Hi, next project. We supply machine builders, and several of them who build press and moulding lines want a six-axis robot arm that stands high beside the machine and works down into it. They'll bolt it into their lines and sell it as part of them. We need the arm and the pedestal under it, 600 sets a year. The control cabinet already exists. It runs on three-phase 400 V and can give a motor 424 V at most.

The arm carries 120 kg, with the load's centre up to 250 mm in front of the tool flange. The wrist has to reach 2.8 m from the axis the arm turns about, and get 1.5 m below the arm's own mounting face. It must turn a full circle. Joint speeds, from foot to hand, are 105, 100, 107, 190, 180 and 260 degrees a second. It should come back to a point within ±0.1 mm when it arrives the same way. Lines are hosed down and get hot, so IP65 and 45 °C. Keep cables away from the hand, they get torn off inside the machine. The tool flange is ISO 9409-1-160-6-M10. The mounting face is 2 m above the floor. Some builders have their own shelf, drilled for eight M24 bolts on a 780 mm circle and two 16 mm pins 660 mm apart, one of them flattened, so the arm must fit that too. The pedestal gets one square metre of floor, 1 m by 1 m. Everything together stays under 2.1 t, which is what their forklifts manage.

Builders will pay about $40,000 a set without the cabinet, so watch the part count and the bought items. We're a foundry with a machine shop. One mould takes twelve chills and twelve risers at most, and I won't buy bigger moulding plant for this.

---

**What the load asks of the joints**

I number the axes A1 at the foot to A6 at the flange. The worst holding case is the whole arm level. The payload alone then loads the shoulder, A2, with 120 × 9.81 × 2.86 m = 3,370 Nm. I estimate the arm's own weight at another 4,200 Nm, so A2 must hold about 7,600 Nm. The elbow, A3, sees 120 × 9.81 × 1.71 m = 2,010 Nm from the payload and about 1,000 Nm from the wrist. A4 and A5 see 120 × 9.81 × 0.49 m = 580 Nm and some wrist weight.

**Reaching down past its own shelf**

If the shoulder stood over A1, the link arm would run into the pedestal's top plate as soon as it pointed down. I put the shoulder 730 mm ahead of A1 and 535 mm above the mounting face. With the link arm 70° below level, its near edge passes the mounting face about 770 mm ahead of A1. The plate's corners end at about 442 mm.

The link arm is 1,150 mm long. The forearm is 1,220 mm, with its axis 115 mm above the elbow. Stretched out, the wrist centre is 730 + 1,150 + 1,225 = 3,105 mm from A1. With the forearm hanging, it lies 1,150 × sin 70° − 535 + 1,220 = 1,766 mm below the mounting face.

**Holding up the shoulder**

A 30 Nm motor through a 241:1 reducer at 80% efficiency holds 5,780 Nm. That isn't enough alone, and 7,600 Nm would also overload the 7,000 Nm reducer. So a cylinder between the column's tail and the link arm carries part of the weight.

A coil spring is the simple way. It would have to pull with 20 to 31 kN over 431 mm, which is a rate of 25 N/mm. At full load it would be compressed 1,240 mm, and the cylinder's pins are only 831 mm apart when it is closed. I use oil against nitrogen instead, with three bought 0.75 l accumulators. With the link arm level the oil stands at about 163 bar on a 1,572 mm² ring area, 205 mm from A2: 5,250 Nm. The drive is left with about 2,350 Nm there. I estimate 4,300 Nm at its worst angle.

The rod only pulls, so it can't buckle. A bursting disc opens at 330 bar. At that pressure the barrel's hoop stress is about 150 MPa where it is turned down to 69 mm, and 170 MPa in the head's 7.5 mm wall, against 355 MPa yield, leaving aside the rise at the port hole. Fatigue there and at the welds has to be worked out before release.

**Two motor sizes for six axes**

The price speaks against six different drives. A1 to A3 share one 5.5 kW motor, and A4 to A6 share one of 2.6 kW. The ratios put the fastest motor, A2's, at 100 × 241 / 6 = 4,020 rpm, below the motors' 4,500 rpm. I estimate that the winding alone induces 365 V of the cabinet's 424 V; the torque that the rest allows must be worked out.

Every axis ends in a bought cycloidal reducer that carries its own main bearings, so little play sits after the last reduction. A3 holds 4,400 Nm. A4 and A5 hold about 910 and 930 Nm.

**A full turn with the cables inside**

An A1 motor on the axis would be simplest, but it would block the way for the harness. The motor stands beside the axis and drives a hollow reducer through a 20:86 gear pair. The harness rises through an 88 mm guard tube. The price is backlash in that pair: 0.36 mm at 129 mm radius, divided by 47, is about 0.18 mm at full reach when a point is approached from both sides.

A box on the column reads all six resolvers, so one data cable goes down through A1. The harness lies in a wave in the link arm's hollow to feed A2, and loops over the elbow.

**A wrist without cables**

Motors at the wrist would need cables there. They would also add 30 × 9.81 × 1.48 m = 440 Nm at the elbow. I put all three behind the elbow. Three shafts run through the dry forearm, and two concentric ones go on through the neck. Mitre gears turn the corner to A5. A6 needs a second corner, so its drive leaves the neck sideways, runs through three spur gears under the side cover and turns back by another mitre pair.

The long shafts are 32 and 28 mm thick. I estimate that they whirl at 5,300 rpm or more, and they run at up to 4,000.

A5's case is held by sixteen M6 screws. Their friction carries 16 × 8.6 kN × 0.15 × 0.106 m = 2,190 Nm of a 2,780 Nm peak. One 8 mm hardened dowel takes the rest, 5.6 kN.

**Iron links and an aluminium forearm**

The column and link arm are ductile iron with 17 mm walls. Sand casting suits their hollow shapes at 600 a year and is our own trade. Bosses are drafted so that they leave the sand, and machined faces get 3 mm of stock. The forearm is A356 aluminium with 10 mm walls, because its weight loads both A2 and A3. Iron at the same walls would weigh 2.6 times as much. The wrist's neck and swing housing are ductile iron again.

Aluminium can't stand the elbow's M12 heads directly: 62 kN on 111 mm² is 560 MPa. Hardened 24 mm washers bring that to 200 MPa. The 21 screws then carry 17,500 Nm by friction, against an 11,000 Nm peak. But A356-T6 yields at about 200 MPa, so the preload lost in the heat has to be calculated; beyond 37% the joint needs steel plates that each span several heads, because wider washers would cut into the face that the motor's O-ring seals on.

Bosses and pads are thicker than the walls that feed them. I estimate that the column and the forearm each need all twelve chills.

**A stiff pedestal from two bent plates**

The arm tilts the pedestal with about 14 kNm. A column 660 mm across, with bevelled corners and 10 mm walls, bends by 14,000 × 2 / (2.1×10¹¹ × 0.00148) = 0.09 mrad, or 0.28 mm at full reach, leaving out the arches at its foot. A cast column would need a 2 m mould and core. Two laser-cut halves with four bends each need only two long seams, which is cheaper. The top plate is faced and drilled after welding, so that heat can't move the bolt pattern. The feet lie within 870 mm square.

**Sealing and service**

The castings aren't sealed as boxes. Each motor, gear case and socket has its own seals. The main gears run in oil and the wrist in semi-fluid grease, with plugs for filling and draining. The A1 motor lifts out through the column's hatch.

**Order of assembly**

1. Weld, machine and anchor the pedestal.
2. Join column, A1 reducer and base on the bench, and bolt them down.
3. Fit the A1 motor, the link arm with its two reducers and the A2 motor, then the forearm and the A3 motor.
4. Build the wrist on the bench and screw it on. Slide the long shafts onto its keyed stubs from the tail, then fit the motor plate and wrist motors.
5. Fit the counterbalance, harness and converter box.

**Check against the brief**

- Reach 2.8 m: met, 3,105 mm.
- 1.5 m below the face: met, 1,766 mm.
- Full circle: met, ±185°.
- 120 kg: the drives hold it on paper; the structure and fast moves are to be tested.
- Joint speeds: met unloaded, at 4,020 of 4,500 rpm; the cycle at full load is to be worked out and tested.
- ±0.1 mm: to be tested.
- IP65: to be tested.
- 45 °C: to be tested. I estimate 295 bar in a fast move at 55 °C, below the disc's 330; its maker must state the tolerance.
- Cables: met, none passes the middle of the forearm.
- Tool flange: met. Bolt circle, threads, pin hole, 100 mm centring bore and 200 mm outside follow the standard. At 194 mm, about flush with the wrist, it would leave a tool that centres on the outside 3 mm loose all round.
- Bolt pattern and 2 m height: met for the face at 2,000 mm, eight M24 on 780 mm and pins 660 mm apart. The bolts stand in pairs 20° apart; the builders must still confirm their angles.
- Floor: met, 870 mm square.
- Mass: estimated at 1,870 kg against 2,100; to be weighed.
- Price: not costed; quotes are needed before release. Two motor sizes, our own castings and the bent pedestal serve it.
- Moulds: twelve chills planned for the column and twelve for the forearm, with none to spare; to be tested on the first castings. Risers are yet to be counted, and I must ask whether your plant takes the 1.5 m link arm.

Weak spots, all still open:

- Hard stops on A1 and A3: missed. Only A2 has them; the controller limits the other axes. If it fails, A1 or A3 can swing 120 kg out of its range, so both must get buffered hard stops before release, and the model doesn't have them yet. A1's needs a block that is dragged along for part of the turn, because a fixed one would bar the full circle. The buffers' stroke and the strength of their seats have to be worked out. At full speed the load alone brings 60 × (3.6 m × 1.83/s)² = 2,600 J to A1's stop and 60 × (1.71 m × 1.87/s)² = 610 J to A3's, where the forearm has only 10 mm of aluminium. The arm's own weight adds to both. A2's acetal pad, 30 mm thick, has to be sized too: the load brings it 60 × (2.86 m × 1.75/s)² = 1,500 J.
- The controller must also keep the wrist off the pedestal and column when the arm hangs or folds back; whether your cabinet can is an open question.
- The root of the column's tail and the link arm's fork are thick for the walls that feed them, so the first castings must be sectioned there, and the roots cored out if porous.

design.py (build123d, millimetres) builds the pieces and their assembly, and ends with product, the parts list, where each made piece names the folder of its shop programs. Its other words: bodies: what moves as one, the first standing still; joins: how the copies of a body hold; joints: a tree, each at 0 in the pose drawn; stops: copies that meet at the end of a range; loops: pins that close a linkage; couples: gears, screws, belts and cables; cables: drawn only; order: each copy with the way it comes from, and how far; show: about six seconds of the product at work; stands: false if it is held, hung or bolted down; mounted: what a wall, door or bench holds; yearly: how many are made in a year; spec: the ratings, loads, sizes and flows of such a product; drives: what moves each axis; tools: tool points with their payload. Part 1 of 5:

FILE: design.py
"""Six-axis shelf robot with a hydropneumatic counterbalance, on a welded pedestal."""
import math
from functools import cache
from itertools import accumulate, pairwise
from typing import NamedTuple

from build123d import *


# ---------------------------------------------------------------- axes and pose
STAND_H = 2000
SHOULDER_X, SHOULDER_Z = 730, 535
LINK_L, FOREARM_L, FOREARM_RISE, FLANGE_X = 1150, 1220, 115, 240
POSE = {"A1": -6, "A2": -102.2, "A3": 89.5, "A4": 0, "A5": 0, "A6": 0}
RANGE = {"A1": (-185, 185), "A2": (-120, 70), "A3": (-120, 168), "A4": (-350, 350), "A5": (-125, 125), "A6": (-350, 350)}

# ---------------------------------------------------------------- shop sizes
STOCK, DRAFT = 3, 1.5  # machining stock and draft of castings
LEAD_IN, SLIP, PRESS, SNUG = 0.5, 0.04, 0.03, 0.011  # chamfer; mean play of an H7/h7 spigot; interference of a keyed hub, and of a bearing
GASKET_T, GASKET_GAP, SQUEEZE = 1.5, 1.2, 0.2  # a flat gasket, free and fitted; the share by which an O-ring is squeezed
PIN_PLAY, PIN_FLOAT = 0.03, 1  # a dowel's hole in the piece that slides on is so much wider; a pin that only clocks stands in a slot that is so much longer than wide
PITCH = {3: 0.5, 4: 0.7, 5: 0.8, 6: 1, 8: 1.25, 10: 1.5, 12: 1.75, 16: 2, 20: 2.5, 24: 3}
CLEARANCE = {3: 3.4, 4: 4.5, 5: 5.5, 6: 6.6, 8: 9, 10: 11, 12: 13.5, 16: 17.5, 24: 25}
CAP_HEAD = {3: (5.5, 2.5), 4: (7, 3), 5: (8.5, 4), 6: (10, 5), 8: (13, 6), 10: (16, 8), 12: (18, 10), 16: (24, 14)}  # ISO 4762: head, key
X, Y, Z = Vector(1, 0, 0), Vector(0, 1, 0), Vector(0, 0, 1)
FLIP = Rot(180, 0, 0)


def facing(at, z, x=None):
    """A place at a point, with its z along the given way."""
    return Plane(at, x_dir=x or (Y if abs(Vector(z).X) > 0.9 else X), z_dir=z).location


def around(frame, d, angles, z=0):
    """Places on a circle of a frame, at the given angles or so many evenly spaced."""
    angles = [360 * k / angles for k in range(angles)] if isinstance(angles, int) else angles
    return [frame * Rot(0, 0, a) * Pos(d / 2, 0, z) for a in angles]


class Bore(NamedTuple):
    """A drilled hole that enters along -z of its place; tapped to `thread` deep, or reamed."""
    place: Location
    d: float
    depth: float
    thread: float = 0
    pitch: float = 0
    reamed: bool = False


class Groove(NamedTuple):
    """The groove of an O-ring in the face at z, which looks toward `way`."""
    d: float
    cord: float
    z: float
    way: int

    @property
    def middle(self):
        return Pos(0, 0, self.z - self.way * (0.5 - SQUEEZE) * self.cord)

    def room(self):
        inner, outer, floor = self.d / 2 - 0.65 * self.cord, self.d / 2 + 0.65 * self.cord, self.z - self.way * (1 - SQUEEZE) * self.cord
        return spun([(inner, floor), (outer, floor), (outer, self.z), (inner, self.z)])


class Seat(NamedTuple):
    """A milled face or recess with its floor at its place: round, or drawn out by `long`; `core` is open already."""
    place: Location
    d: float
    depth: float
    core: float = 0
    long: float = 0
    lead: float = 0


def tap(place, m, thread, pitch=0):
    pitch = pitch or PITCH[m]
    return Bore(place, m, thread + 2 * pitch, thread, pitch)


class Screws(NamedTuple):
    """A set of screws: size, clamped length, and where each head bears in the product."""
    m: int
    length: float
    grip: float
    places: list
    standard: str = "ISO4762"

    def within(self, frame, z=0):
        return [frame.inverse() * place * Pos(0, 0, z) for place in self.places]

    def through(self, frame, start=0, depth=0):
        return [Bore(place, CLEARANCE[self.m], depth or self.grip - start + 1) for place in self.within(frame, -start)]

    def tapped(self, frame, thread=0):
        return [tap(place, self.m, thread or math.ceil(self.length - self.grip + 1.5 * PITCH[self.m])) for place in self.within(frame, -self.grip)]

    def sunk(self, frame, d, depth):
        return [Seat(place, d, depth) for place in self.within(frame)]


class Turned(NamedTuple):
    """A round piece along z: outside and bore as (diameter, z), both from the low end to the high one."""
    outside: list
    bore: list = ()
    chamfer: float = LEAD_IN

    def corners(self):
        """The half section as (radius, z), with every square outer corner chamfered."""
        bore = self.bore or [(0, self.outside[0][1]), (0, self.outside[-1][1])]
        ring, out = [Vector(d / 2, z) for d, z in (*self.outside, *bore[::-1])], []
        for before, here, after in zip(ring[-1:] + ring, ring, ring[1:] + ring[:1]):
            a, b = here - before, after - here
            c = min(self.chamfer, 0.45 * a.length, 0.45 * b.length)
            square = c > 0.4 and here.X > 0 and a.normalized().cross(b.normalized()).Z > 0.99
            out += [here - a.normalized() * c, here + b.normalized() * c] if square else [here]
        return [(p.X, p.Y) for p in out]

    def section(self):
        return flat(self.corners(), Plane.XZ)


def steps(start, *lands):
    """(diameter, z) of lands given as (diameter, length), one after another from z = start."""
    ends = pairwise(accumulate((length for _, length in lands), initial=start))
    return [(d, z) for (d, _), pair in zip(lands, ends) for z in pair]


def ring(outer, inner, z0, z1, chamfer=LEAD_IN):
    return Turned([(outer, z0), (outer, z1)], [(inner, z0), (inner, z1)] if inner else (), chamfer)


def flat(points, plane=Plane.XY):
    """A face through corners (u, v); a third number is that corner's radius."""
    corners, ends, edges = [Vector(*p[:2]) for p in points], [], []
    for k, (here, point) in enumerate(zip(corners, points)):
        back, on = (corners[k - 1] - here).normalized(), (corners[(k + 1) % len(corners)] - here).normalized()
        reach = point[2] / math.tan(math.radians(back.get_angle(on)) / 2) if len(point) > 2 else 0
        ends.append((here + back * reach, here + on * reach, -back))
    for (start, end, way), (following, *_) in zip(ends, ends[1:] + ends[:1]):
        edges += [Edge.make_tangent_arc(start, way, end)] if start != end else []
        edges.append(Edge.make_line(end, following))
    face = Face(Wire(edges))
    return plane * (face if face.normal_at().Z > 0 else -face)


def disc(d, at=(0, 0), plane=Plane.XY):
    return plane * Face(Wire.make_circle(d / 2, Plane(at)))


def slot(d, long):
    if not long:
        return disc(d)
    with BuildSketch() as sketch:
        SlotCenterToCenter(long, d)
    return sketch.sketch.face()


def octagon(half, bevel, radius=None):
    corners = [(half, half - bevel), (half - bevel, half)]
    corners += [(-v, u) for u, v in corners]
    return [(*p, radius) if radius else p for p in corners + [(-u, -v) for u, v in corners]]


def side(y):
    """The plane at y with x to the right and z up; it looks toward -y."""
    return Plane.XZ.offset(-y)


def spun(points, place=Location()):
    return place * Solid.revolve(flat(points, Plane.XZ), 360, Axis.Z)


def rod(d, z0, z1, place=Location()):
    return place * Solid.make_cylinder(d / 2, z1 - z0, Plane.XY.offset(z0))


def boss(face, place, height, taper=DRAFT):
    """A drafted cast boss that stands on its place."""
    return place * Solid.extrude_taper(face, (0, 0, height), taper)


def drill(bores):
    for bore in bores:
        core = bore.d - bore.pitch
        mouth = [(bore.d / 2, 0.5), (bore.d / 2, -bore.thread), (core / 2, -bore.thread)] if bore.thread else [(core / 2, 0.5)]
        yield spun([(0, 0.5), *mouth, (core / 2, -bore.depth), (0, -bore.depth - 0.3 * core)], bore.place)


def mill(seats):
    for seat in seats:
        r, h, c = seat.d / 2, seat.depth, seat.lead
        mouth = [(r, h - c), (r + c, h), (r + c, h + 0.5), (0, h + 0.5)] if c else [(r, h), (0, h)]
        yield seat.place * Solid.extrude(slot(seat.d, seat.long), (0, 0, h)) if seat.long else spun([(0, 0), (r, 0), *mouth], seat.place)


def cut(*groups):
    """Takes each group of solids out of the piece that is being built."""
    for group in groups:
        add(list(group), mode=Mode.SUBTRACT)


def blended(x, corners):
    """A section across x through corners (y, z, blend): each is rounded over that length, or left as a crease."""
    points, ends, edges = [Vector(x, y, z) for y, z, _ in corners], [], []
    for k, (here, (_, _, blend)) in enumerate(zip(points, corners)):
        ways = points[k - 1] - here, points[(k + 1) % len(points)] - here
        ends.append([here + way.normalized() * min(blend, 0.46 * way.length) for way in ways])
    for k, (start, end) in enumerate(ends):
        if corners[k][2]:
            edges.append(Edge.make_bezier(start, points[k], end))
        edges.append(Edge.make_line(end, ends[(k + 1) % len(ends)][0]))
    return Wire(edges)


def skin(rows, section, count, wall=0):
    """A smooth solid along x through rows (x, sizes ...), or the room that lies a wall inside it."""
    gaps = [math.hypot(b[0] - a[0], max(abs(v - u) for u, v in zip(a[1:], b[1:]))) for a, b in pairwise(rows)]
    rates = [[(v - u) / h for u, v in zip(a, b)] for (a, b), h in zip(pairwise(rows), gaps)]
    slopes = [rates[0], *([2 * p * q / (p + q) if p * q > 0 else 0 for p, q in zip(a, b)] for a, b in pairwise(rates)), rates[-1]]
    wires = []
    for i in range(count):
        s, k = i * sum(gaps) / (count - 1), 0
        while k < len(gaps) - 1 and s > gaps[k]:
            s, k = s - gaps[k], k + 1
        t, h = s / gaps[k], gaps[k]
        x, *sizes = [(1 + 2 * t) * (1 - t) ** 2 * a + t * (1 - t) ** 2 * h * p + t * t * (3 - 2 * t) * b + t * t * (t - 1) * h * q
                     for a, b, p, q in zip(rows[k], rows[k + 1], slopes[k], slopes[k + 1])]
        ys, zs, blends = zip(*section(*sizes))
        ys, zs = ([min(vs) + wall + (v - min(vs)) * (1 - 2 * wall / (max(vs) - min(vs))) for v in vs] for vs in (ys, zs))
        wires.append(blended(x, list(zip(ys, zs, blends))))
    return Solid.make_loft(wires)


# ---------------------------------------------------------------- frames of the links
COLUMN = Pos(0, 0, STAND_H)
BASE = COLUMN * Rot(0, 0, -POSE["A1"])
STAND = Rot(0, 0, 45 - POSE["A1"])
LINK = COLUMN * Pos(SHOULDER_X, 0, SHOULDER_Z) * Rot(0, POSE["A2"], 0)
FOREARM = LINK * Pos(LINK_L, 0, 0) * Rot(0, POSE["A3"], 0)
WRIST = FOREARM * Pos(FOREARM_L, 0, FOREARM_RISE)
AXIAL = WRIST * facing((0, 0, 0), X)  # z along the forearm, from the wrist centre


# ---------------------------------------------------------------- bought units: reducers, motors, bearings
class Reducer(NamedTuple):
    """A two-stage cycloidal reducer along z, the carrier's face at z = 0."""
    name: str
    ratio: int
    kg: float
    carrier_d: float
    pilot_d: float
    race_d: float
    bore_d: float
    case: list
    shaft: Turned
    key: tuple  # shaft diameter, width, from, to
    socket: bool = False

    @property
    def length(self):
        return self.case[-1][1]

    @property
    def journal_d(self):
        return round(0.89 * self.race_d)

    @property
    def crank_circle(self):
        return (self.journal_d + self.bore_d) / 2

    @property
    def crank_d(self):
        return round((self.journal_d - self.bore_d) / 8)

    def level(self, k):
        """The case is shared out in fourteen levels: seal, bearing, two discs, bearing, spur stage."""
        return round(self.case[0][1] + k * (self.length - self.case[0][1]) / 14, 1)


PILOT_H, MOTOR_PILOT, DOWEL_D, DOWEL_H = 4, 114, 8, 8
REDUCERS = {
    "A1": Reducer("hollow cycloidal reducer 4900 Nm, ratio 47", 47, 112, 400, 240, 380, 130, steps(8, (412 - SLIP, 31), (474, 83), (400 - SLIP, 8)),
                  Turned(steps(20, (129.9, 128), (172, 16), (120 - SLIP, 6)), steps(20, (104, 150))), ()),
    "A2": Reducer("cycloidal reducer 7000 Nm, ratio 241", 241, 96, 312, MOTOR_PILOT, 290, 50, steps(34, (324, 68), (372, 30), (312 - SLIP, 48)),
                  Turned(steps(-30, (49.9, 208)), [(32.05, -30), (32.05, 16), (0, 16), (0, 178)]), (32, 10, -30, 16), True),
    "A3": Reducer("cycloidal reducer 4400 Nm, ratio 221", 221, 44, 236, MOTOR_PILOT, 228, 50, steps(28, (250, 52), (314, 23), (250 - SLIP, 35)),
                  Turned(steps(-20, (49.9, 156)), [(32.05, -20), (32.05, 26), (0, 26), (0, 136)]), (32, 10, -20, 26), True),
    "A4": Reducer("hollow cycloidal reducer 1300 Nm, ratio 91", 91, 15, 188, 80, 170, 52, steps(19, (190, 24), (223, 30), (184 - SLIP, 10)),
                  Turned(steps(6, (51.9, 101), (46 + PRESS, 18)), steps(6, (38, 119))), (46, 5, 109, 123)),
    "A5": Reducer("cycloidal reducer 1300 Nm, ratio 93", 93, 13, 172, 80, 160, 42, steps(19, (184 - SLIP, 14), (230, 22), (176 - SLIP, 25)),
                  Turned(steps(-27, (35 + PRESS, 22), (41.9, 83))), (35, 5, -23, -9)),
    "A6": Reducer("cycloidal reducer 800 Nm, ratio 81", 81, 8, 156, 60, 144, 24, steps(18, (196, 17), (160 - SLIP, 26)),
                  Turned(steps(6, (23.9, 59), (15 + PRESS, 12.5))), (15, 5, 66, 76)),
}


class Motor(NamedTuple):
    """A servomotor with brake and resolver: flange face at z = 0, shaft toward +z, terminals toward +x."""
    name: str
    kg: float
    flange: float
    flange_t: float
    body: float
    length: float
    pilot_d: float
    screw_circle: float
    m: int
    shaft_d: float
    shaft_l: float
    key_w: float
    end_m: int
    torque: tuple  # rated and peak, N m
    plugs: tuple  # (x, y, z) of the foot of the power plug and of the resolver plug


# Both motors are wound for 1.5 N m/A: 365 V at 4020 rpm, the fastest that an axis asks, of the 424 V that the link gives. Their shafts have a shoulder, a lip seal and a tapped end.
MAIN = Motor("AC servomotor 400 V 5.5 kW, 30 Nm and 20 A at standstill, 4500 rpm at most, with shaft seal, 24 V brake and resolver", 27, 180, 18, 140, 288, MOTOR_PILOT, 200, 12, 32, 58, 10, 12, (30, 75), ((88, 0, -202), (88, 0, -238)))
SMALL = Motor("AC servomotor 400 V 2.6 kW, 9 Nm and 6 A at standstill, 4500 rpm at most, with shaft seal, 24 V brake and resolver", 10, 108, 12, 104, 226, 80, 125, 8, 20, 40, 6, 6, (9, 27), ((54, 16, -168), (54, -16, -168)))
SHOULDER_RISE, END_GAP = 3.5, 0.5  # a motor shaft's shoulder over its flange; how far a pinion stands past the shaft's end, and the end float of a connecting shaft
# O-rings lie in the flanges of the motors and reducers, inside their circles of screws
MOTOR_GROOVES = {MAIN: Groove(124, 3, 0, 1), SMALL: Groove(88, 2, 0, 1)}
CARRIER_GROOVES = {axis: Groove(d, 3, 0, -1) for axis, d in (("A1", 260), ("A2", 124), ("A3", 124), ("A4", 96), ("A5", 96))}
CASE_GROOVES = {axis: Groove(d, cord, REDUCERS[axis].case[-2][1], 1) for axis, d, cord in (("A1", 410, 3), ("A2", 322, 3), ("A3", 260, 3), ("A4", 190, 2), ("A5", 190, 2), ("A6", 166, 2))}
PLUG_D, PLUG_RISE, PLUG_L = 26, 15, 72
# All have C3 clearance. The ring that turns against the load is tight and the other slides, except on the tube shaft and in the idler.
BEARINGS = {"3202": (15, 35, 15.9), "6002": (15, 32, 9), "6003": (17, 35, 10), "6004": (20, 42, 12), "6007": (35, 62, 14), "6910": (50, 72, 12)}
LIP_SEALS, LIP_SEAL_W = {15: 35, 20: 35, 32: 47}, 7  # DIN 3760, outside by shaft
KEYS = {6: (16, 3.5), 5: (12, 3)}  # DIN 6885 A, by width: length, depth in the shaft

# ---------------------------------------------------------------- pedestal
STAND_HALF, STAND_BEVEL, STAND_BEND = 330, 120, 20
STAND_WALL = 10
ARCH_W, ARCH_H, ARCH_R = 210, 65, 25
FOOT_T, TOP_T = 40, 30 - STOCK  # the top plate is faced after welding
SHELL_H = STAND_H - TOP_T - FOOT_T
FOOT_OUTLINE = [(305, 105), (435, 105), (435, 366), (366, 435), (105, 435), (105, 305), (195, 305), (305, 195)]
ANCHOR_SPOTS, JACK_SPOT = [(405, 235), (405, 337), (337, 405), (235, 405)], (324, 324)
TOP_HALF, TOP_BEVEL, TOP_HOLE_D, TOP_NOTCH_D = 392, 183, 400, 14
RIB_T, RIB_HOLE_D, RIB_LEVELS = 10, 440, (640, 1340)
FEET = [STAND * Rot(0, 0, 90 * k) for k in range(4)]
TOP = BASE * Pos(0, 0, -TOP_T)
SHELLS = [Pos(0, 0, FOOT_T) * Rot(0, 0, a - POSE["A1"]) for a in (0, 180)]
ANCHOR_WASHER = ring(40, 17, 0, 6)

# ---------------------------------------------------------------- base frame
BASE_HALF, BASE_BEVEL, BASE_FLANGE_T, BASE_PAD_Z, BASE_H, BASE_DECK_Z = 360, 110, 28, 34, 228, 190
BASE_FLARE = [(340, BASE_FLANGE_T - 4), (274, 45), (231, 80), (208, 130), (201, 180), (198, BASE_H + STOCK)]
BASE_BELL = [(286, -STOCK), (260, 27), (214, 69), (189, 125), (180, BASE_DECK_Z - STOCK)]
BOLT_CIRCLE, BOLT_ANGLES = 780, [90 * k + a for k in range(4) for a in (35, 55)]
BOLT_WASHER = ring(44, 25, 0, 4, 0)
LOCATING_D, LOCATING_L, LOCATING_SUNK, LOCATING_CIRCLE = 16, 32, 18, 660
PANEL_Y, PANEL_Z, PANEL_W, PANEL_H, PANEL_T = 280, 112, 220, 116, 6
PANEL = BASE * facing((0, PANEL_Y, PANEL_Z), Y)
PANEL_WINDOW, POWER_SOCKET, POWER_SOCKET_X, DATA_SOCKET_X, DATA_SOCKET_D = (180, 76), (112, 36), -26, 66, 25
HOOD_L = 50
GUARD_SEAT_D, GUARD_SEAL = 98, (95, 120, 12)
GUARD_TUBE = Turned(steps(BASE_DECK_Z, (GUARD_SEAT_D + 3 * PRESS, 33), (100, 200), (GUARD_SEAL[0], 30)), steps(BASE_DECK_Z, (88, 263)))

# ---------------------------------------------------------------- rotating column
# x; flank y; bottom and top z; y of the top's edge; upper crease y, z; crown y, z; lower crease y, z; y of the bottom's edge
COLUMN_ROWS = [(-326, -160, 500, 593, 8, 14, 530, 15, 519, 13, 507, 7), (-250, -162, 444, 610, 60, 96, 480, 97, 468, 90, 454, 60),
               (-150, -164, 398, 622, 120, 176, 432, 178, 420, 170, 408, 130), (0, -164, 372, 644, 152, 208, 528, 226, 450, 212, 392, 160),
               (170, -146, 368, 676, 160, 202, 636, 246, 505, 222, 394, 160), (300, -112, 374, 710, 160, 196, 692, 252, 545, 220, 412, 150),
               (400, -62, 381, 731, 158, 196, 714, 254, 555, 220, 420, 145), (490, -17, 378, 741, 156, 200, 722, 252, 555, 218, 412, 145),
               (610, -14, 353, 742, 150, 208, 720, 244, 545, 214, 380, 146), (SHOULDER_X, -14, 336, 734, 144, 212, 713, 236, SHOULDER_Z, 212, 357, 144)]
COLUMN_WALL, COLUMN_ROOM_END = 17, 625
RING_Z, RING_R, CHAMBER_R, CHAMBER_Z, DECK_Z, A1_MOTOR_Z = 350, 237, 197, 423, 442, 450
HATCH = [(-176, -70, 20), (-90, -104, 60), (262, -104, 22), (262, 132, 22), (-90, 112, 60), (-176, 56, 20)]
A1_MODULE, A1_PINION_TEETH, A1_GEAR_TEETH, A1_GEAR_Z = 3, 20, 86, 392
A1_MOTOR_X = A1_MODULE * (A1_PINION_TEETH + A1_GEAR_TEETH) / 2
A1_PINION = Turned(steps(0, (50, 28), (A1_MODULE * (A1_PINION_TEETH + 2), 27)), steps(0, (MAIN.shaft_d, 55)))
A1_GEAR = Turned(steps(0, (A1_MODULE * (A1_GEAR_TEETH + 2), 25)), steps(0, (120, 12), (220, 13)))
# A main motor sits on a machined pad with an ear under each screw; the cast floor round it lies lower
MOTOR_PAD_D, MOTOR_EAR_D, MOTOR_EAR_LONG, MOTOR_RELIEF = 150, 30, 24, 4
MOTOR_EARS = around(Location(), MAIN.screw_circle - MOTOR_EAR_LONG, (45, 135, 225, 315))
A2_FACE_Y, A2_MOTOR_Y, A2_POCKET_R, A2_POCKET_TIP = 70, 115, 158, 270
# The link arm's two buffers meet the flanks of this stop one degree past the ends of A2's range
A2_STOP, A2_STOP_R, A2_STOP_TURN, A2_STOP_H = [(-28, -44, 4), (28, -53, 4), (28, 53, 4), (-28, 44, 4)], 228, 180 + sum(RANGE["A2"]) / 2, 100
HARNESS_LUGS, HARNESS_LUG_H = [facing((-52, 98 * way, 634), Y * way) for way in (1, -1)], 42
TAIL_X, TAIL_Z, TAIL_R, TAIL_FACE_Y, TAIL_FLOOR_Y = -318, 546, 55, -168, -128
FLANK_BOSSES, FLANK_BOSS_Y = [(x, z, a) for x, turn in ((171, 1), (276, -1)) for z, a in ((557, -55 * turn), (454, 55 * turn))], 246
LOZENGE = [(26, 0), (12, 17), (-12, 17), (-26, 0), (-12, -17), (12, -17)]
EXIT = facing((-262, -70, 450), (-0.6, 0, -0.8), Y)  # where the harness leaves the column
EXIT_D = 72
RAIL_Z, RAIL_T, RAIL_CIRCLE, RAIL_LUGS = 414, 6, 520, (-118, -62)
RAIL = COLUMN * Pos(0, 0, RAIL_Z)
RAIL_OUTLINE = [(-196, -160, 8), (-112, -215, 100), (0, -246, 150), (130, -210, 30), (250, -262, 8), (250, -305, 8), (0, -312, 300), (-140, -272, 120), (-235, -185, 8)]
STOP_T = 12
STOP_OUTLINE = [(203, -58), (238, -58, 8), (246, -16, 12), (305, -14, 8), (305, 14, 8), (246, 16, 12), (238, 58, 8), (203, 58), (203, 46), (209, 0, 200), (203, -46)]
BOX_X, BOX_Y, BOX_Z, BOX_L, BOX_W, BOX_H, BOX_WALL, LID_T = -272, -4, 618, 136, 140, 87, 5, 8
BOX_FLOOR_Z = 8  # the machined pads under its two screws
BOX = COLUMN * Pos(BOX_X, BOX_Y, BOX_Z)
BOARD_L, BOARD_W, BOARD_T, BOARD_Z, BOARD_HOLES = 100, 104, 1.6, 20, (90, 94)
BOARD = BOX * Pos(0, 0, BOARD_Z) * Rot(0, 0, 180)
BOARD_SOCKETS = [(30, -30), (30, -3), (30, 24), (41, 24), (41, -3), (41, -30), (24, 45)]  # resolvers A1 to A6, then supply and link

# ---------------------------------------------------------------- link arm: x runs from A2 to A3, +z is its back
LINK_WALL = 17
LINK_PARTING, ELBOW_R, HUB_R, HUB_FACE_Y, HUB_BACK_Y, ELBOW_FACE_Y, DISH_Y = -240, 160, 186, -62, -198, -188, -245
# x; half width to the front and to the back; y of the outer ridge and corners; y of the inner corners and ridge
LINK_ROWS = [(-42, 176, 232, -326, -294, -168, -120), (-22, 180, 270, -328, -295, -168, -118), (15, 184, 286, -332, -297, -168, -116),
             (60, 183, 268, -338, -303, -170, -116), (120, 178, 218, -347, -315, -176, -120), (185, 171, 173, -355, -326, -186, -130),
             (250, 164, 163, -363, -335, -198, -152), (500, 145, 145, -381, -353, -226, -196), (810, 123, 123, -383, -357, -229, -201),
             (900, 124, 124, -378, -352, -221, -198), (1000, 142, 142, -357, -330, -203, -195), (1080, 155, 155, -327, -301, -199, -195),
             (LINK_L, ELBOW_R, ELBOW_R, -301, -277, -199, -195),
             *((LINK_L + ELBOW_R * math.sin(a), *[ELBOW_R * math.cos(a)] * 2, -301 + 40 * math.sin(a), -277 + 20 * math.sin(a), -199, -195)
               for a in map(math.radians, (15, 30, 45, 58, 70, 81)))]
LINK_ARCH = [(-260, -230), (-75, -230), (-40, -168), (42, -105, 150), (48, 45, 150), (-30, 160, 200), (-48, 250), (-260, 250)]
LINK_GROOVE = [(215, 44, -345), (350, 40, -357), (500, 36, -366), (700, 31, -370), (865, 26, -369)]  # x, half width, y of its bottom
LINK_PADS, LINK_PAD = [(210, -366), (875, -385)], [(-17, -76), (17, -76), (28, -58), (28, 58), (17, 76), (-17, 76), (-28, 58), (-28, -58)]
LINK_BOSSES, LINK_BOSS_Y = [(x, z, a * z / 80) for x, a in ((485, -50), (645, 50)) for z in (80, -80)], -374
RIDGE_BOSS, RIDGE_BOSS_H = facing((288, -176, 10), Y), 30  # on the inner ridge
DISH_R, DISH_TIP = 112, 160
A3_STOP_TURN, A3_STOP_HALF = 161, [(173, 4), (173, 11), (190, 17, 3), (190, 20, 3), (162, 21), (162, 12), (162, 4)]  # as radius and angle about A3
ROD_PIN_X, ROD_PIN_Z, CYLINDER_Y, FORK_W, KEEPER_Y, KEEPER_T, KEEPER_TURN = 33, 215, -232, 44, -284, 6, -54
KEEPER = LINK * facing((ROD_PIN_X, KEEPER_Y, ROD_PIN_Z), -Y) * Rot(0, 0, KEEPER_TURN)
FORK_BOSS_D, FORK_RELIEF_W = 140, 67  # beyond the pin's bosses the fork is wider, so that the bellows swings through it
KEEPER_OUTLINE = [(58, -13, 10), (58, 13, 10), (0, 29, 90), (-58, 13, 10), (-58, -13, 10), (0, -29, 90)]
BUFFERS = [LINK * facing((100, -85, 216 * way), (-0.966, 0, 0.259 * way), Y) for way in (-1, 1)]  # front and back
HORN_FACE = [tuple((LINK.inverse() * BUFFERS[0] * Pos(0, along)).position)[::2] for along in (-20, 19)]
HORN, HORN_Y, HORN_T = [(104, -140), *HORN_FACE, (138, -228, 40), (192, -160, 20), (150, -84)], -68, 34
BUFFER_PAD = Turned(steps(0, (40, 30)), steps(0, (9, 12), (17, 18)), 1)
BUFFER_WASHER = ring(16, 8.4, 0, 1.6, 0)
HUB_PLATE, HUB_PLATE_T = LINK * facing((22, HUB_BACK_Y - 3, 0), -Y), 4

# ---------------------------------------------------------------- forearm: from A3
TAIL_END_X, NOSE_X, NOSE_R = -132, 690, 120
FOREARM_WALL, WEB_X, WEB_T = 10, -104, 14
# x; half width; bottom and top z; width of the bevels, and their height below and above; crown; blend
FOREARM_ROWS = [(TAIL_END_X - STOCK, 160, 64, 200, 22, 24, 12, 3, 5), (-60, 143, 48, 202, 34, 34, 18, 3, 8), (50, 122, 20, 208, 48, 50, 34, 5, 12), (160, 113, 6, 213, 56, 58, 48, 8, 14),
                (300, 111, 2, 219, 58, 62, 58, 9, 16), (500, 113, -1, 226, 58, 66, 66, 10, 24), (600, 115, -2, 230, 59, 68, 68, 9, 34), (674, 117, -2, 232, 60, 70, 70, 8, 45)]
A3_FACE_Y, A3_MOTOR_Y, A3_HUB_R, A3_POCKET_R, A3_CEILING = -85, -50, 128, 118, 92
A3_RELIEF_R, A3_RELIEF_H = 155, 66  # from this height over A3's face the tail is cast back, to pass the heads of the case screws
GEAR_CASE_D, COUPLING_WAY_D, COUPLING_WAY_LONG = 64, 38, 36  # a closed case for each motor's pair of gears, and the dry way between them
A3_SEAT_Y, A3_WASHER = A3_MOTOR_Y - MOTOR_RELIEF - 2, ring(24, 13, 0, 2.5, 0)  # spot faces and hardened washers of the elbow's screws
PLATE_T = 18
PLATE_OUTLINE = [(-58, 58, 8), (58, 58, 8), (80, 76, 12), (166, 78, 18), (166, 196, 12), (-166, 196, 12), (-166, 78, 18), (-80, 76, 12)]
PLATE = FOREARM * facing((TAIL_END_X - PLATE_T, 0, 0), X)
PLATE_DOWELS = [PLATE * Pos(y, 184, PLATE_T) for y in (-135, 135)]
FOREARM_PADS = [(400, 108, 64, 119), (378, 36, 44, 96)]  # x, z, length and how far it stands toward the link arm
FOREARM_BOSSES, FOREARM_PAD_Y = [(283, 118), (455, 118)], 119
LIFTING_LUG, LIFTING_LUG_HALF = [(254, 200), (286, 200), (282, 258, 5), (262, 258, 5)], 14
GUSSET_ROWS = ((70, -98, 52), (120, -46, 56), (170, -12, 56), (230, 5, 50), (290, 14, 40))  # x, z of its keel, half width
SCOOP_X, SCOOP_Y, SCOOP_Z = 608, 62, 30
SHIELD, SHIELD_Y = [(100, 24), (184, 20, 10), (200, 84, 80), (188, 152, 24), (130, 186, 14), (60, 150), (70, 70)], -124
INTERFACE, INTERFACE_T = FOREARM * facing((196, 116, 72), Y), 5

# ---------------------------------------------------------------- wrist: from the point where A4, A5 and A6 meet
MODULE, GEAR_W, DRIVE_TEETH, CENTRE_TEETH, TRAIN_TEETH, IDLER_TEETH = 2, 18, 26, 36, 20, 40
SHAFT_RISE = 20
SHAFT_Y = math.sqrt((MODULE * (DRIVE_TEETH + CENTRE_TEETH) / 2) ** 2 - SHAFT_RISE ** 2)
MOTOR_Y = SHAFT_Y + MODULE * DRIVE_TEETH
IDLER_X = MODULE * (TRAIN_TEETH + IDLER_TEETH) / 2
BEVEL_X = 2 * IDLER_X
MOTOR_FACE_X, REAR_GEAR_X, A5_GEAR_X, A4_GEAR_X = TAIL_END_X - PLATE_T - FOREARM_L, TAIL_END_X + 4 - FOREARM_L, -471, -447
HOUSING_X, HOUSING_SEAM_X, SHIELD_END, SHIELD_WALL_X, SHIELD_FLOOR_X = NOSE_X - FOREARM_L, -431, -395, -425, -407
BULKHEAD_X, BULKHEAD_T = -478, 24
BULKHEAD_BACK_X = BULKHEAD_X - BULKHEAD_T
A4_FACE_X, NECK_FLANGE_T, A5_FACE_Y, A6_FACE_X, SWING_FACE_X = -322, 14, 57, 213, 178
NECK_ROWS = [(-316, 54, 60, 26), (-250, 52, 58, 27), (-150, 50, 54, 29), (-40, 49, 50, 30)]  # x, half width, half height, bevel
HEAD_R, HEAD_Y, HEAD_NOSE_X, HEAD_FLANGE_R, HEAD_SEAT_Y, HEAD_BORE = 66, -54, 54, 88, 42, 80
CHEEK_Y, CHEEK_FACE_Y, CHEEK_R, SIDE_Y, SIDE_FLOOR_Y, SIDE_FACE_Y, SWING_R = 60, 90, 115, -56, -72, -100, 98
CHEEK_SEAL = (50, 58, 4)  # it runs on the cartridge, half a millimetre off the cheek's bearing, and shuts the gear train's case
SIDE_OUTLINE = [(-55, -62, 26), (143, -62, 26), (160, 0, 110), (143, 62, 26), (-55, 62, 26), (-72, 0, 110)]
THROAT = [(-130, -130), (165, -130), (80, -20, 30), (80, 20, 30), (165, 130), (-130, 130)]
TRAIN_CASE_D, TRAIN_CASE_LONG, COVER_T, COVER_RIDGE = 92, 106, 7, 19
DOME_Y, DOME_RIM_H, DOME_H, DOME_WALL, DOME_CIRCLE = 112, 22, 57, 7, 212
DOME, COVER = WRIST * facing((0, DOME_Y, 0), Y), WRIST * facing((0, SIDE_FACE_Y - GASKET_GAP, 0), -Y)
# The housing's bulkhead, its three lip seals and the bearing shield close the gear case of A4 and A5; the forearm's hollow stays dry.
HOUSING_PILOT, HOUSING_BORE = 192, 184
INNER_BEARING_X, BORE_CLIP_SEAT = BULKHEAD_X - 12, 33.7  # DIN 472, for a 32 mm bore
HOUSING = Turned([(HOUSING_PILOT - 3 * SLIP, HOUSING_X - 6), (HOUSING_PILOT - 3 * SLIP, HOUSING_X), (236, HOUSING_X), (236, HOUSING_X + 4), (226, HOUSING_SEAM_X)],
                 steps(HOUSING_X - 6, (HOUSING_BORE, BULKHEAD_BACK_X - HOUSING_X + 6), (LIP_SEALS[15], LIP_SEAL_W), (32 + SNUG, 3.7), (BORE_CLIP_SEAT, 1.3), (32 + SNUG, 9), (28, 3),
                       (HOUSING_BORE, HOUSING_SEAM_X - BULKHEAD_X)))
HOUSING_GROOVE = Groove(190, 2, HOUSING_SEAM_X, 1)
HOUSING_DOWELS = around(AXIAL, 206, (34.5, 214.5), HOUSING_SEAM_X)
BEARING_SHIELD = Turned(steps(HOUSING_SEAM_X, (224, SHIELD_END - HOUSING_SEAM_X)),
                        steps(HOUSING_SEAM_X, (HOUSING_BORE, SHIELD_WALL_X - HOUSING_SEAM_X), (58, SHIELD_FLOOR_X - SHIELD_WALL_X), (HOUSING_BORE, SHIELD_END - SHIELD_FLOOR_X)))
# ISO 9409-1-160-6-M10: bolt circle 160, centring bore 100 H7, pin hole 10 H7, outside 200
TOOL_CIRCLE, TOOL_PILOT, TOOL_D = 160, 100, 200
TOOL_FLANGE = Turned(steps(A6_FACE_X, (TOOL_D, 10), (184, 6), (TOOL_D, 11)), steps(A6_FACE_X, (REDUCERS["A6"].pilot_d, 17), (TOOL_PILOT, 10)), 1)
# The connecting shafts are straightened and ground over their length. They whirl at 5650 and 5300 rpm, and run at 4000 and 3500.
# Each carries a pressed coupling that slides on a keyed stub of the wrist, so that nothing is pressed once the wrist is shut.
SIDE_D, CENTRE_D = 32, 28
STUB_X, STUB_L, COUPLING_L = BULKHEAD_BACK_X - 25, 22, 44
COUPLING_X, SHAFT_END_X = STUB_X + STUB_L - COUPLING_L, STUB_X - END_GAP
SIDE_SHAFT = Turned(steps(REAR_GEAR_X - 14, (17 + SNUG, 11), (20 + PRESS, 21), (SIDE_D - SLIP, COUPLING_X - REAR_GEAR_X - GEAR_W), (20 + PRESS, SHAFT_END_X - COUPLING_X)))
MOTOR_COUPLING_X = MOTOR_FACE_X + SMALL.shaft_l - STUB_L
CENTRE_SHAFT = Turned(steps(MOTOR_COUPLING_X + STUB_L + END_GAP, (20 + PRESS, SHAFT_END_X - COUPLING_X), (CENTRE_D - SLIP, COUPLING_X - MOTOR_COUPLING_X - COUPLING_L), (15 + PRESS, SHAFT_END_X - COUPLING_X)))
PINION_SHAFT = Turned(steps(STUB_X, (20 - SLIP / 2, STUB_L + 1), (20 + SNUG, BULKHEAD_T + 2), (25, A5_GEAR_X - BULKHEAD_X), (20 + PRESS, SHIELD_WALL_X - A5_GEAR_X), (17 + SNUG, 10)))
CIRCLIP_SEAT = 14.3  # DIN 471, for a 15 mm shaft
# The inner shaft is located both ways by its ball bearing in the bulkhead, which takes the mitre's thrust; its front end runs in the needle bearing, on a 16 h6 journal of 60 HRC.
NEEDLE_X, NEEDLE_JOURNAL = -44.6, 15.995
INNER_SHAFT = Turned(steps(STUB_X, (15 - SLIP / 2, STUB_L + 1), (15 + SNUG, 12.9), (CIRCLIP_SEAT, 1.1), (15 + SNUG, 9), (18, 433), (NEEDLE_JOURNAL, 17), (15 + PRESS, 17)))
TUBE_SHAFT = Turned(steps(A5_GEAR_X, (35 + SNUG, 167), (40, 238), (35 + SNUG, 36.4)), steps(A5_GEAR_X, (20, NEEDLE_X - A5_GEAR_X), (22 - SNUG, 15)))
CROSS_SHAFT = Turned(steps(14, (15 + SNUG, 26), (18, 27), (15 + SNUG, 29), (CIRCLIP_SEAT, 1.1), (15 + SNUG, 2.4)))
CARTRIDGE = Turned(steps(31, (48, 9), (50 + SNUG, 32), (56, 4)), steps(31, (32 + SNUG, 9), (27, 27), (32 + SNUG, 9)))  # its nose is relieved, so that the press fit spares the bearing in it
IDLER_PIN = Turned(steps(58, (15 + PRESS, 14), (20, 8), (15 + SNUG, 16), (CIRCLIP_SEAT, 1.1), (15 + SNUG, 2.4)))
TRAIN_Y, TRAIN_W = 80, 16
DRIVE_GEAR = ring(MODULE * (DRIVE_TEETH + 2), 20, 0, GEAR_W)
MOTOR_PINION = Turned(steps(0, (34, 19), (MODULE * (DRIVE_TEETH + 2), GEAR_W)), steps(0, (SMALL.shaft_d, 19 + GEAR_W)))
END_WASHERS = {MAIN: ring(44, 13.5, 0, 4, 0), SMALL: ring(28, 6.6, 0, 3, 0)}  # they clamp the pinions against the shafts' shoulders
A4_GEAR, A5_GEAR = (ring(MODULE * (CENTRE_TEETH + 2), d, 0, GEAR_W) for d in (46, 35 - PRESS))
TRAIN_GEAR = ring(MODULE * (TRAIN_TEETH + 2), 15, 0, TRAIN_W)
IDLER = Turned(steps(0, (MODULE * (IDLER_TEETH + 2), TRAIN_W + 3)), steps(0, (35 - SNUG, 15.9), (30, 3.1)))
SPACER = ring(26, 20.1, 0, A4_GEAR_X - A5_GEAR_X)
MOTOR_COUPLING, WRIST_COUPLING = ring(32, 20, 0, COUPLING_L), ring(28, 15, 0, COUPLING_L)
LARGE_MITRE, SMALL_MITRE = (3, 24, 35, 54, 29, 52), (2, 20, 15, 26, 15.2, 28)  # module, teeth, bore, hub, front and back from the apex

# ---------------------------------------------------------------- counterbalance: along z from the rear pin, x is up
# Oil on the rod's side pulls the link arm upright, with 5300 N m when it lies level. The accumulators are precharged to 120 bar and filled to 130 bar and 20 kN with the arm upright, at 20 C.
# The full stroke pushes 0.68 l into 2.1 l of nitrogen: 198 bar at rest, 256 bar in a fast move, and 295 bar and 46 kN in a fast move at 55 C. The bursting disc opens at 330 bar.
BURST_BAR = 330
ROD_PIN = (LINK * Pos(ROD_PIN_X, CYLINDER_Y, ROD_PIN_Z)).position
TAIL_PIN = (COLUMN * Pos(TAIL_X, CYLINDER_Y, TAIL_Z)).position
EYES = (ROD_PIN - TAIL_PIN).length
CYLINDER = facing(TAIL_PIN, ROD_PIN - TAIL_PIN, (ROD_PIN - TAIL_PIN).cross(Y))
BORE_D, ROD_D, EYE_D, EYE_W, EYE_BORE, EYE_END, EYE_SPIGOT = 55, 32, 116, 46, 75, 72, 8
HEAD_Z, HEAD_L, HEAD_SIDE, HEAD_BEVEL, PORT_Z, PISTON_Z, PISTON_L = 500, 112, 84, 12, 573, 88, 40
# The barrel is honed through after its head is welded on; it runs deep into the head, and the gland is centred in the honed bore. The eye's seam comes last, on its spigot behind the piston's track.
SOCKET_D, SOCKET_L = 69, 86
BARREL = Turned(steps(EYE_END, (70, HEAD_Z - EYE_END), (SOCKET_D, SOCKET_L)), steps(EYE_END, (BORE_D, HEAD_Z + SOCKET_L - EYE_END)))
CYLINDER_HEAD = Turned(steps(HEAD_Z, (HEAD_SIDE, HEAD_L)), steps(HEAD_Z, (SOCKET_D + SLIP, SOCKET_L), (61, 4), (60, 17), (62, 5)))
# Slide-ring seals of piston and rod, in the groove series of ISO 7425-1 and ISO 7425-2: the groove's diameter and width
PISTON_GROOVE, ROD_GROOVE = (44, 4.2), (39.3, 3.2)
GLAND = Turned(steps(566, (46, 12), (BORE_D - SLIP, 9), (60, 20), (56, 5), (68, 22)), steps(566, (ROD_D, 50), ROD_GROOVE, (ROD_D, 11 - ROD_GROOVE[1]), (37, 4), (ROD_D, 3)))
PISTON = Turned(steps(PISTON_Z, (BORE_D - 0.1, 12), PISTON_GROOVE, (BORE_D - 0.1, PISTON_L - 12 - PISTON_GROOVE[1])), steps(PISTON_Z, (24, PISTON_L - 5), (26, 5)))
ROD_END_M, ROD_END_Z, ROD_END_THREAD = 30, 761, 24  # its thread runs out without an undercut, and the rod bottoms in the rod end
PISTON_ROD = Turned(steps(PISTON_Z + 2, (24, 33), (21, 5), (ROD_D - 0.06, ROD_END_Z - PISTON_Z - PISTON_L), (ROD_END_M, ROD_END_THREAD + 5)), chamfer=1)
BOOT_Z, BOOT_END, BOOT_D, BOOT_FOLDS, CUFF_D, CUFF_L = 613, 757, 63, 26, 58, 16
CUFF_Z = BOOT_END - CUFF_L
STROKE = (EYE_END + EYE_SPIGOT - PISTON_Z, GLAND.outside[0][1] - PISTON_Z - PISTON_L)

MANIFOLD = CYLINDER * facing((HEAD_SIDE / 2, 0, PORT_Z), X, Z)
MANIFOLD_W, MANIFOLD_H, MANIFOLD_FORK, MANIFOLD_SLANT = 64, 72, 8, 38
MANIFOLD_PORTS = [Pos(0, 0, MANIFOLD_H), *(Pos(0, 0, MANIFOLD_FORK) * Rot(0, a, 0) * Pos(0, 0, MANIFOLD_SLANT) for a in (60, -60))]
GAUGE_PORT, VALVE_PORT = facing((0, -MANIFOLD_W / 2, MANIFOLD_H - 15), -Y), facing((-18, -MANIFOLD_W / 2, 17), -Y)
BURST_PORT = facing((0, MANIFOLD_W / 2, 32), Y)
BREATHER_PORT = facing((BARREL.outside[0][0] / 2, 0, 90), X)
TAIL_AXLE = COLUMN * facing((TAIL_X, TAIL_FACE_Y, TAIL_Z), -Y)
TAIL_PILOT_D, TAIL_PILOT_H = 36, 12
TAIL_PIN_BODY = Turned(steps(-TAIL_PILOT_H, (TAIL_PILOT_D - SLIP, TAIL_PILOT_H), (84, 30), (58, 16.5), (50, 34.5)))
TAIL_KEEPER_D, TAIL_KEEPER_T, TAIL_KEEPER_Z = 70, 8, 81.5
ROD_PIN_BODY = ring(45 - SLIP, 0, -108, 0, 1)

# ---------------------------------------------------------------- where reducers and motors sit
CARRIER = {"A1": BASE * Pos(0, 0, BASE_H), "A2": COLUMN * facing((SHOULDER_X, A2_FACE_Y, SHOULDER_Z), -Y), "A3": FOREARM * facing((0, A3_FACE_Y, 0), -Y),
           "A4": WRIST * facing((A4_FACE_X, 0, 0), -X), "A5": WRIST * facing((0, A5_FACE_Y, 0), Y), "A6": WRIST * facing((A6_FACE_X, 0, 0), -X)}
CASE = CARRIER | {"A1": COLUMN * Pos(0, 0, BASE_H), "A2": LINK * facing((0, A2_FACE_Y, 0), -Y), "A3": LINK * facing((LINK_L, A3_FACE_Y, 0), -Y)}
MOTOR = {"A1": COLUMN * facing((A1_MOTOR_X, 0, A1_MOTOR_Z), -Z, Y), "A2": COLUMN * facing((SHOULDER_X, A2_MOTOR_Y, SHOULDER_Z), -Y, -X),
         "A3": FOREARM * facing((0, A3_MOTOR_Y, 0), -Y, -Z),
         **{axis: AXIAL * Pos(y, SHAFT_RISE * bool(y), MOTOR_FACE_X) * Rot(0, 0, -90) for axis, y in (("A4", -MOTOR_Y), ("A5", MOTOR_Y), ("A6", 0))}}
MAIN_AXES, WRIST_AXES = ("A1", "A2", "A3"), ("A4", "A5", "A6")
DOWELS = {"A1": (300, 11.25), "A2": (280, 90), "A3": (190, 90), "A4": (120, 90), "A5": (130, 180), "A6": (92, 90)}  # circle and angle on each carrier


def motor_screws(motor, axes):
    return [place * FLIP for axis in axes for place in around(MOTOR[axis], motor.screw_circle, (45, 135, 225, 315), -motor.flange_t)]


def flipped(places):
    return [place * FLIP for place in places]


def end_screw(motor, length, axes):
    grip = END_GAP + END_WASHERS[motor].outside[-1][1]
    return Screws(motor.end_m, length, grip, [MOTOR[axis] * Pos(0, 0, motor.shaft_l + grip) for axis in axes])


# The elbow's screws bear on their washers with 200 MPa at 62 kN, and carry 17 500 N m by friction.
A3_WASHER_T = A3_WASHER.outside[-1][1]
A3_GRIP = A3_SEAT_Y - A3_FACE_Y + A3_WASHER_T
# Cap screws from M8 up are of class 12.9. All screws, the piston and the rod end go on with threadlocker.
SCREWS = {
    "Anchor screw": Screws(16, FOOT_T + 6, FOOT_T + 6, [foot * Pos(*spot, FOOT_T + 6) for foot in FEET for spot in ANCHOR_SPOTS]),  # drawn down to the floor
    "Base bolt": Screws(24, 65, BASE_PAD_Z + 4, around(BASE, BOLT_CIRCLE, BOLT_ANGLES, BASE_PAD_Z + 4), "ISO4017"),
    "Panel screw": Screws(6, 16, PANEL_T, [PANEL * Pos(x, y, PANEL_T) for x in (-100, 100) for y in (-48, 48)]),
    "Socket screw": Screws(4, 10, 5, [PANEL * Pos(POWER_SOCKET_X + x, y, PANEL_T + 5) for x in (-65, 65) for y in (-16, 16)]),
    "A1 carrier screw": Screws(16, 60, 38, flipped(around(CARRIER["A1"], 300, 16, -38))),
    "A1 case screw": Screws(16, 110, 83, flipped(around(CASE["A1"], 440, range(30, 350, 20), 39))),
    "Stop screw": Screws(16, 120, 83 + STOP_T, flipped(around(CASE["A1"], 440, (-10, 10), 39 - STOP_T))),
    "A1 gear screw": Screws(8, 25, 12, around(COLUMN, 148, 8, A1_GEAR_Z + 12)),
    "A2 carrier screw": Screws(16, 65, 45, flipped(around(CARRIER["A2"], 280, [90 + 360 * k / 28 for k in range(1, 28)], -45))),
    "A2 case screw": Screws(12, 50, 30, flipped(around(CASE["A2"], 346, 24, 102))),
    "A3 carrier screw": Screws(12, 50, A3_GRIP, flipped(around(CARRIER["A3"], 210, [a + b for a in (0, 180, 270) for b in (-14, 0, 14)], -A3_GRIP))),
    "A3 inner screw": Screws(12, 40, 22, flipped(around(CARRIER["A3"], 156, 12, -22))),  # sunk under the motor
    "A3 case screw": Screws(10, 40, 23, flipped(around(CASE["A3"], 286, 30, 80))),
    **{f"{axis} motor screw": Screws(12, 35, MAIN.flange_t, motor_screws(MAIN, [axis])) for axis in MAIN_AXES},
    "Wrist motor screw": Screws(8, 25, SMALL.flange_t, motor_screws(SMALL, WRIST_AXES)),
    "A1 pinion screw": end_screw(MAIN, 25, ["A1"]), "Motor pinion screw": end_screw(SMALL, 16, ["A4", "A5"]),
    "Plate screw": Screws(8, 25, 9, [PLATE * Pos(y, z, PLATE_T - 9) * FLIP for y, z in ((-84, 184), (0, 184), (84, 184), (-84, 86), (84, 86))]),  # their counterbores lie outside the motors' O-rings
    "Wrist screw": Screws(8, 180, 165, flipped(around(CASE["A4"], 206, [90 * k + a for k in range(4) for a in (-24, -12, 0, 12, 24)], 43))),
    "A4 case screw": Screws(8, 80, 30 + SHIELD_END - HOUSING_SEAM_X, flipped(around(CASE["A4"], 206, (45, 135, 225, 315), 43))),
    "A4 carrier screw": Screws(8, 25, NECK_FLANGE_T, flipped(around(CARRIER["A4"], 162, 20, -NECK_FLANGE_T))),
    "A5 carrier screw": Screws(8, 25, 15, flipped(around(CARRIER["A5"], 154, [a + b for a in (90, 270) for b in range(-24, 25, 12)], -15))),
    "Dome screw": Screws(6, 45, 32, around(DOME, DOME_CIRCLE, [11.25 + 22.5 * k for k in range(16)], 10)),
    "A6 case screw": Screws(6, 30, 17, flipped(around(CASE["A6"], 178, [90 * k + a for k in range(4) for a in (-24, -12, 0, 12, 24)], 18))),
    "Flange screw": Screws(8, 25, 15, flipped(around(CARRIER["A6"], 124, [15 + 30 * k for k in range(12)], -15))),
    "Cover screw": Screws(5, 12, 4 + GASKET_GAP, [COVER * Pos(x, way * z, 4) for x, z in ((-44, 48), (44, 54), (132, 49)) for way in (1, -1)]),
    "Tail screw": Screws(12, 60, 40, flipped(around(TAIL_AXLE, 58, (45, 135, 225, 315), -40))),
    "Tail keeper screw": Screws(10, 25, TAIL_KEEPER_T, around(TAIL_AXLE, 28, (90, 270), TAIL_KEEPER_Z + TAIL_KEEPER_T)),
    "Pin screw": Screws(8, 20, KEEPER_T, around(KEEPER, 28, 2, KEEPER_T)),
    "Keeper screw": Screws(8, 20, KEEPER_T, around(KEEPER, 84, 2, KEEPER_T)),
    "Manifold screw": Screws(8, 80, MANIFOLD_H, [MANIFOLD * Pos(13 * way, -24 * way, MANIFOLD_H) for way in (1, -1)]),
    "Buffer screw": Screws(8, 25, 13.6, [place * Pos(0, 0, 13.6) for place in BUFFERS]),
    "Hub plate screw": Screws(8, 16, HUB_PLATE_T, [HUB_PLATE * Pos(-10, z, HUB_PLATE_T) for z in (-30, 30)]),
    "Rail screw": Screws(8, 16, RAIL_T, around(RAIL, RAIL_CIRCLE, RAIL_LUGS, RAIL_T)),
    "Box screw": Screws(6, 20, BOX_FLOOR_Z + 1, [BOX * Pos(x, -18, BOX_FLOOR_Z + 1) for x in (-24, 30)]),
    "Board screw": Screws(3, 8, BOARD_T, [BOARD * Pos(u * BOARD_HOLES[0] / 2, v * BOARD_HOLES[1] / 2, BOARD_T) for u in (-1, 1) for v in (-1, 1)]),
    "Lid screw": Screws(4, 20, LID_T + GASKET_GAP, [BOX * Pos(u * (BOX_L / 2 - 6), v * (BOX_W / 2 - 6), BOX_H + GASKET_GAP + LID_T) for u in (-1, 1) for v in (-1, 1)]),
    "Interface screw": Screws(6, 16, INTERFACE_T, [INTERFACE * Pos(x, 0, INTERFACE_T) for x in (-50, 50)]),
}
CARRIER_SCREWS = {axis: [f"{axis} carrier screw"] for axis in REDUCERS} | {"A3": ["A3 carrier screw", "A3 inner screw"], "A6": ["Flange screw"]}
CASE_SCREWS = {axis: [f"{axis} case screw"] for axis in REDUCERS} | {"A1": ["A1 case screw", "Stop screw"], "A4": ["A4 case screw", "Wrist screw"], "A5": ["Dome screw"]}
# The spigot centres A5's case in the cheek. One dowel, pressed into the case, stands in a radial slot of the cheek and carries A5's torque with the dome screws
CHEEK_DOWEL, CHEEK_DOWEL_L, CHEEK_DOWEL_SUNK = CASE["A5"] * Rot(0, 0, 90) * Pos(DOME_CIRCLE / 2, 0, CHEEK_FACE_Y - A5_FACE_Y), 24, 11

# Harness clamps stand on an M6 stud; the harness runs along their x, CLAMP_RISE above their foot.
CLAMP_BORE, CLAMP_RISE, CLAMP_W = 44, 27, 20
RAIL_CLAMPS = [RAIL * Pos(x, y) * Rot(180, 0, 0) * Rot(0, 0, a) for x, y, a in ((-182, -205, 42), (-68, -276, 14), (40, -288, 3), (232, -284, -3))]
LINK_CLAMP = LINK * facing((1030, DISH_Y - 5, 0), -Y)
FOREARM_CLAMPS = [FOREARM * facing((286, -FOREARM_PAD_Y, 118), -Y, -Z), FOREARM * facing((296, -FOREARM_PAD_Y + 10, 52), -Y, -Z)]
MOTOR_CLAMP = FOREARM * facing((0, 134, 124), Y, -X)
EARTH_STUDS = {"base": PANEL * Pos(78, 26) * FLIP, "column": COLUMN * Pos(-30, -88, DECK_Z), "link arm": LINK * facing((1075, DISH_Y, 45), -Y)}
# A1 to A3 run in oil and the wrist's gears in semi-fluid grease. Each gear case is drained by a plug that its axis turns lowest, and filled by another or by the same.
NOSE_PLUG_X, TAIL_PLUG_Z = 143, 198
OIL_PLUGS = {"column": [COLUMN * Pos(-66, y, DECK_Z + 4) for y in (-66, 72)], "level": [COLUMN * facing((-152, 196, 416), Y)],
             "forearm": [FOREARM * facing((162, -128, 124), -Y)],  # it shows whether a seal leaks into the dry hollow
             "swing": [DOME * Pos(0, 0, DOME_H + 2), *around(DOME, 156, (90, 270), 49)],
             "nose": [WRIST * Rot(a, 0, 0) * facing((NOSE_PLUG_X, SWING_R + 3, 0), Y) for a in (45, 225)],
             "housing": [WRIST * Rot(a, 0, 0) * facing((-454, 111, 0), Y) for a in (55.5, 235.5, 304.5)]}
DRAIN_M, DRAIN_L, DRAIN_Z, DRAIN_TURN, DRAIN_R = 14, 10, 209, 78.75, 106  # flush magnetic plugs of the main gears and the tail's two cases
DRAIN_PLUGS = {"A1": [BASE * Rot(0, 0, DRAIN_TURN) * facing((200, 0, DRAIN_Z), X)],
               "A2": [LINK * Rot(0, a, 0) * facing((HUB_R - 1, -140, 0), X) for a in (110, 250)], "A3": [LINK * facing((LINK_L, -229, way * ELBOW_R), Z * way) for way in (1, -1)],
               "tail": [FOREARM * Pos((TAIL_END_X + WEB_X) / 2, y, TAIL_PLUG_Z) for y in (-MOTOR_Y, MOTOR_Y)]}
# Mastering: each joint has a reamed hole in both of its links. The two lie in one plane with the axis in the mastering pose, where the gauge bridges them;
MASTERING = {"base": [BASE * Rot(0, 0, 100) * facing((200, 0, DRAIN_Z), X)],
             "column": [COLUMN * Rot(0, 0, 100) * facing((RING_R, 0, 365), X), COLUMN * facing((SHOULDER_X + 199, 20, SHOULDER_Z), X)],
             "link arm": [LINK * facing((0, -104, -HUB_R), -Z), LINK * facing((LINK_L + ELBOW_R, -222, 0), X)],
             "forearm": [FOREARM * Pos(0, 0, 206)], "shield": [WRIST * Rot(34.5, 0, 0) * Pos(-413, 0, 112)],
             "neck": [WRIST * Pos(-280, 0, 59.5), WRIST * Rot(0, -45, 0) * Pos(0, 49, HEAD_FLANGE_R)],
             "swing": [WRIST * Rot(0, -45, 0) * Pos(0, 75, CHEEK_R), WRIST * Pos(140, 0, SWING_R + 1)], "flange": [WRIST * Pos(A6_FACE_X + 5, 0, TOOL_D / 2)]}
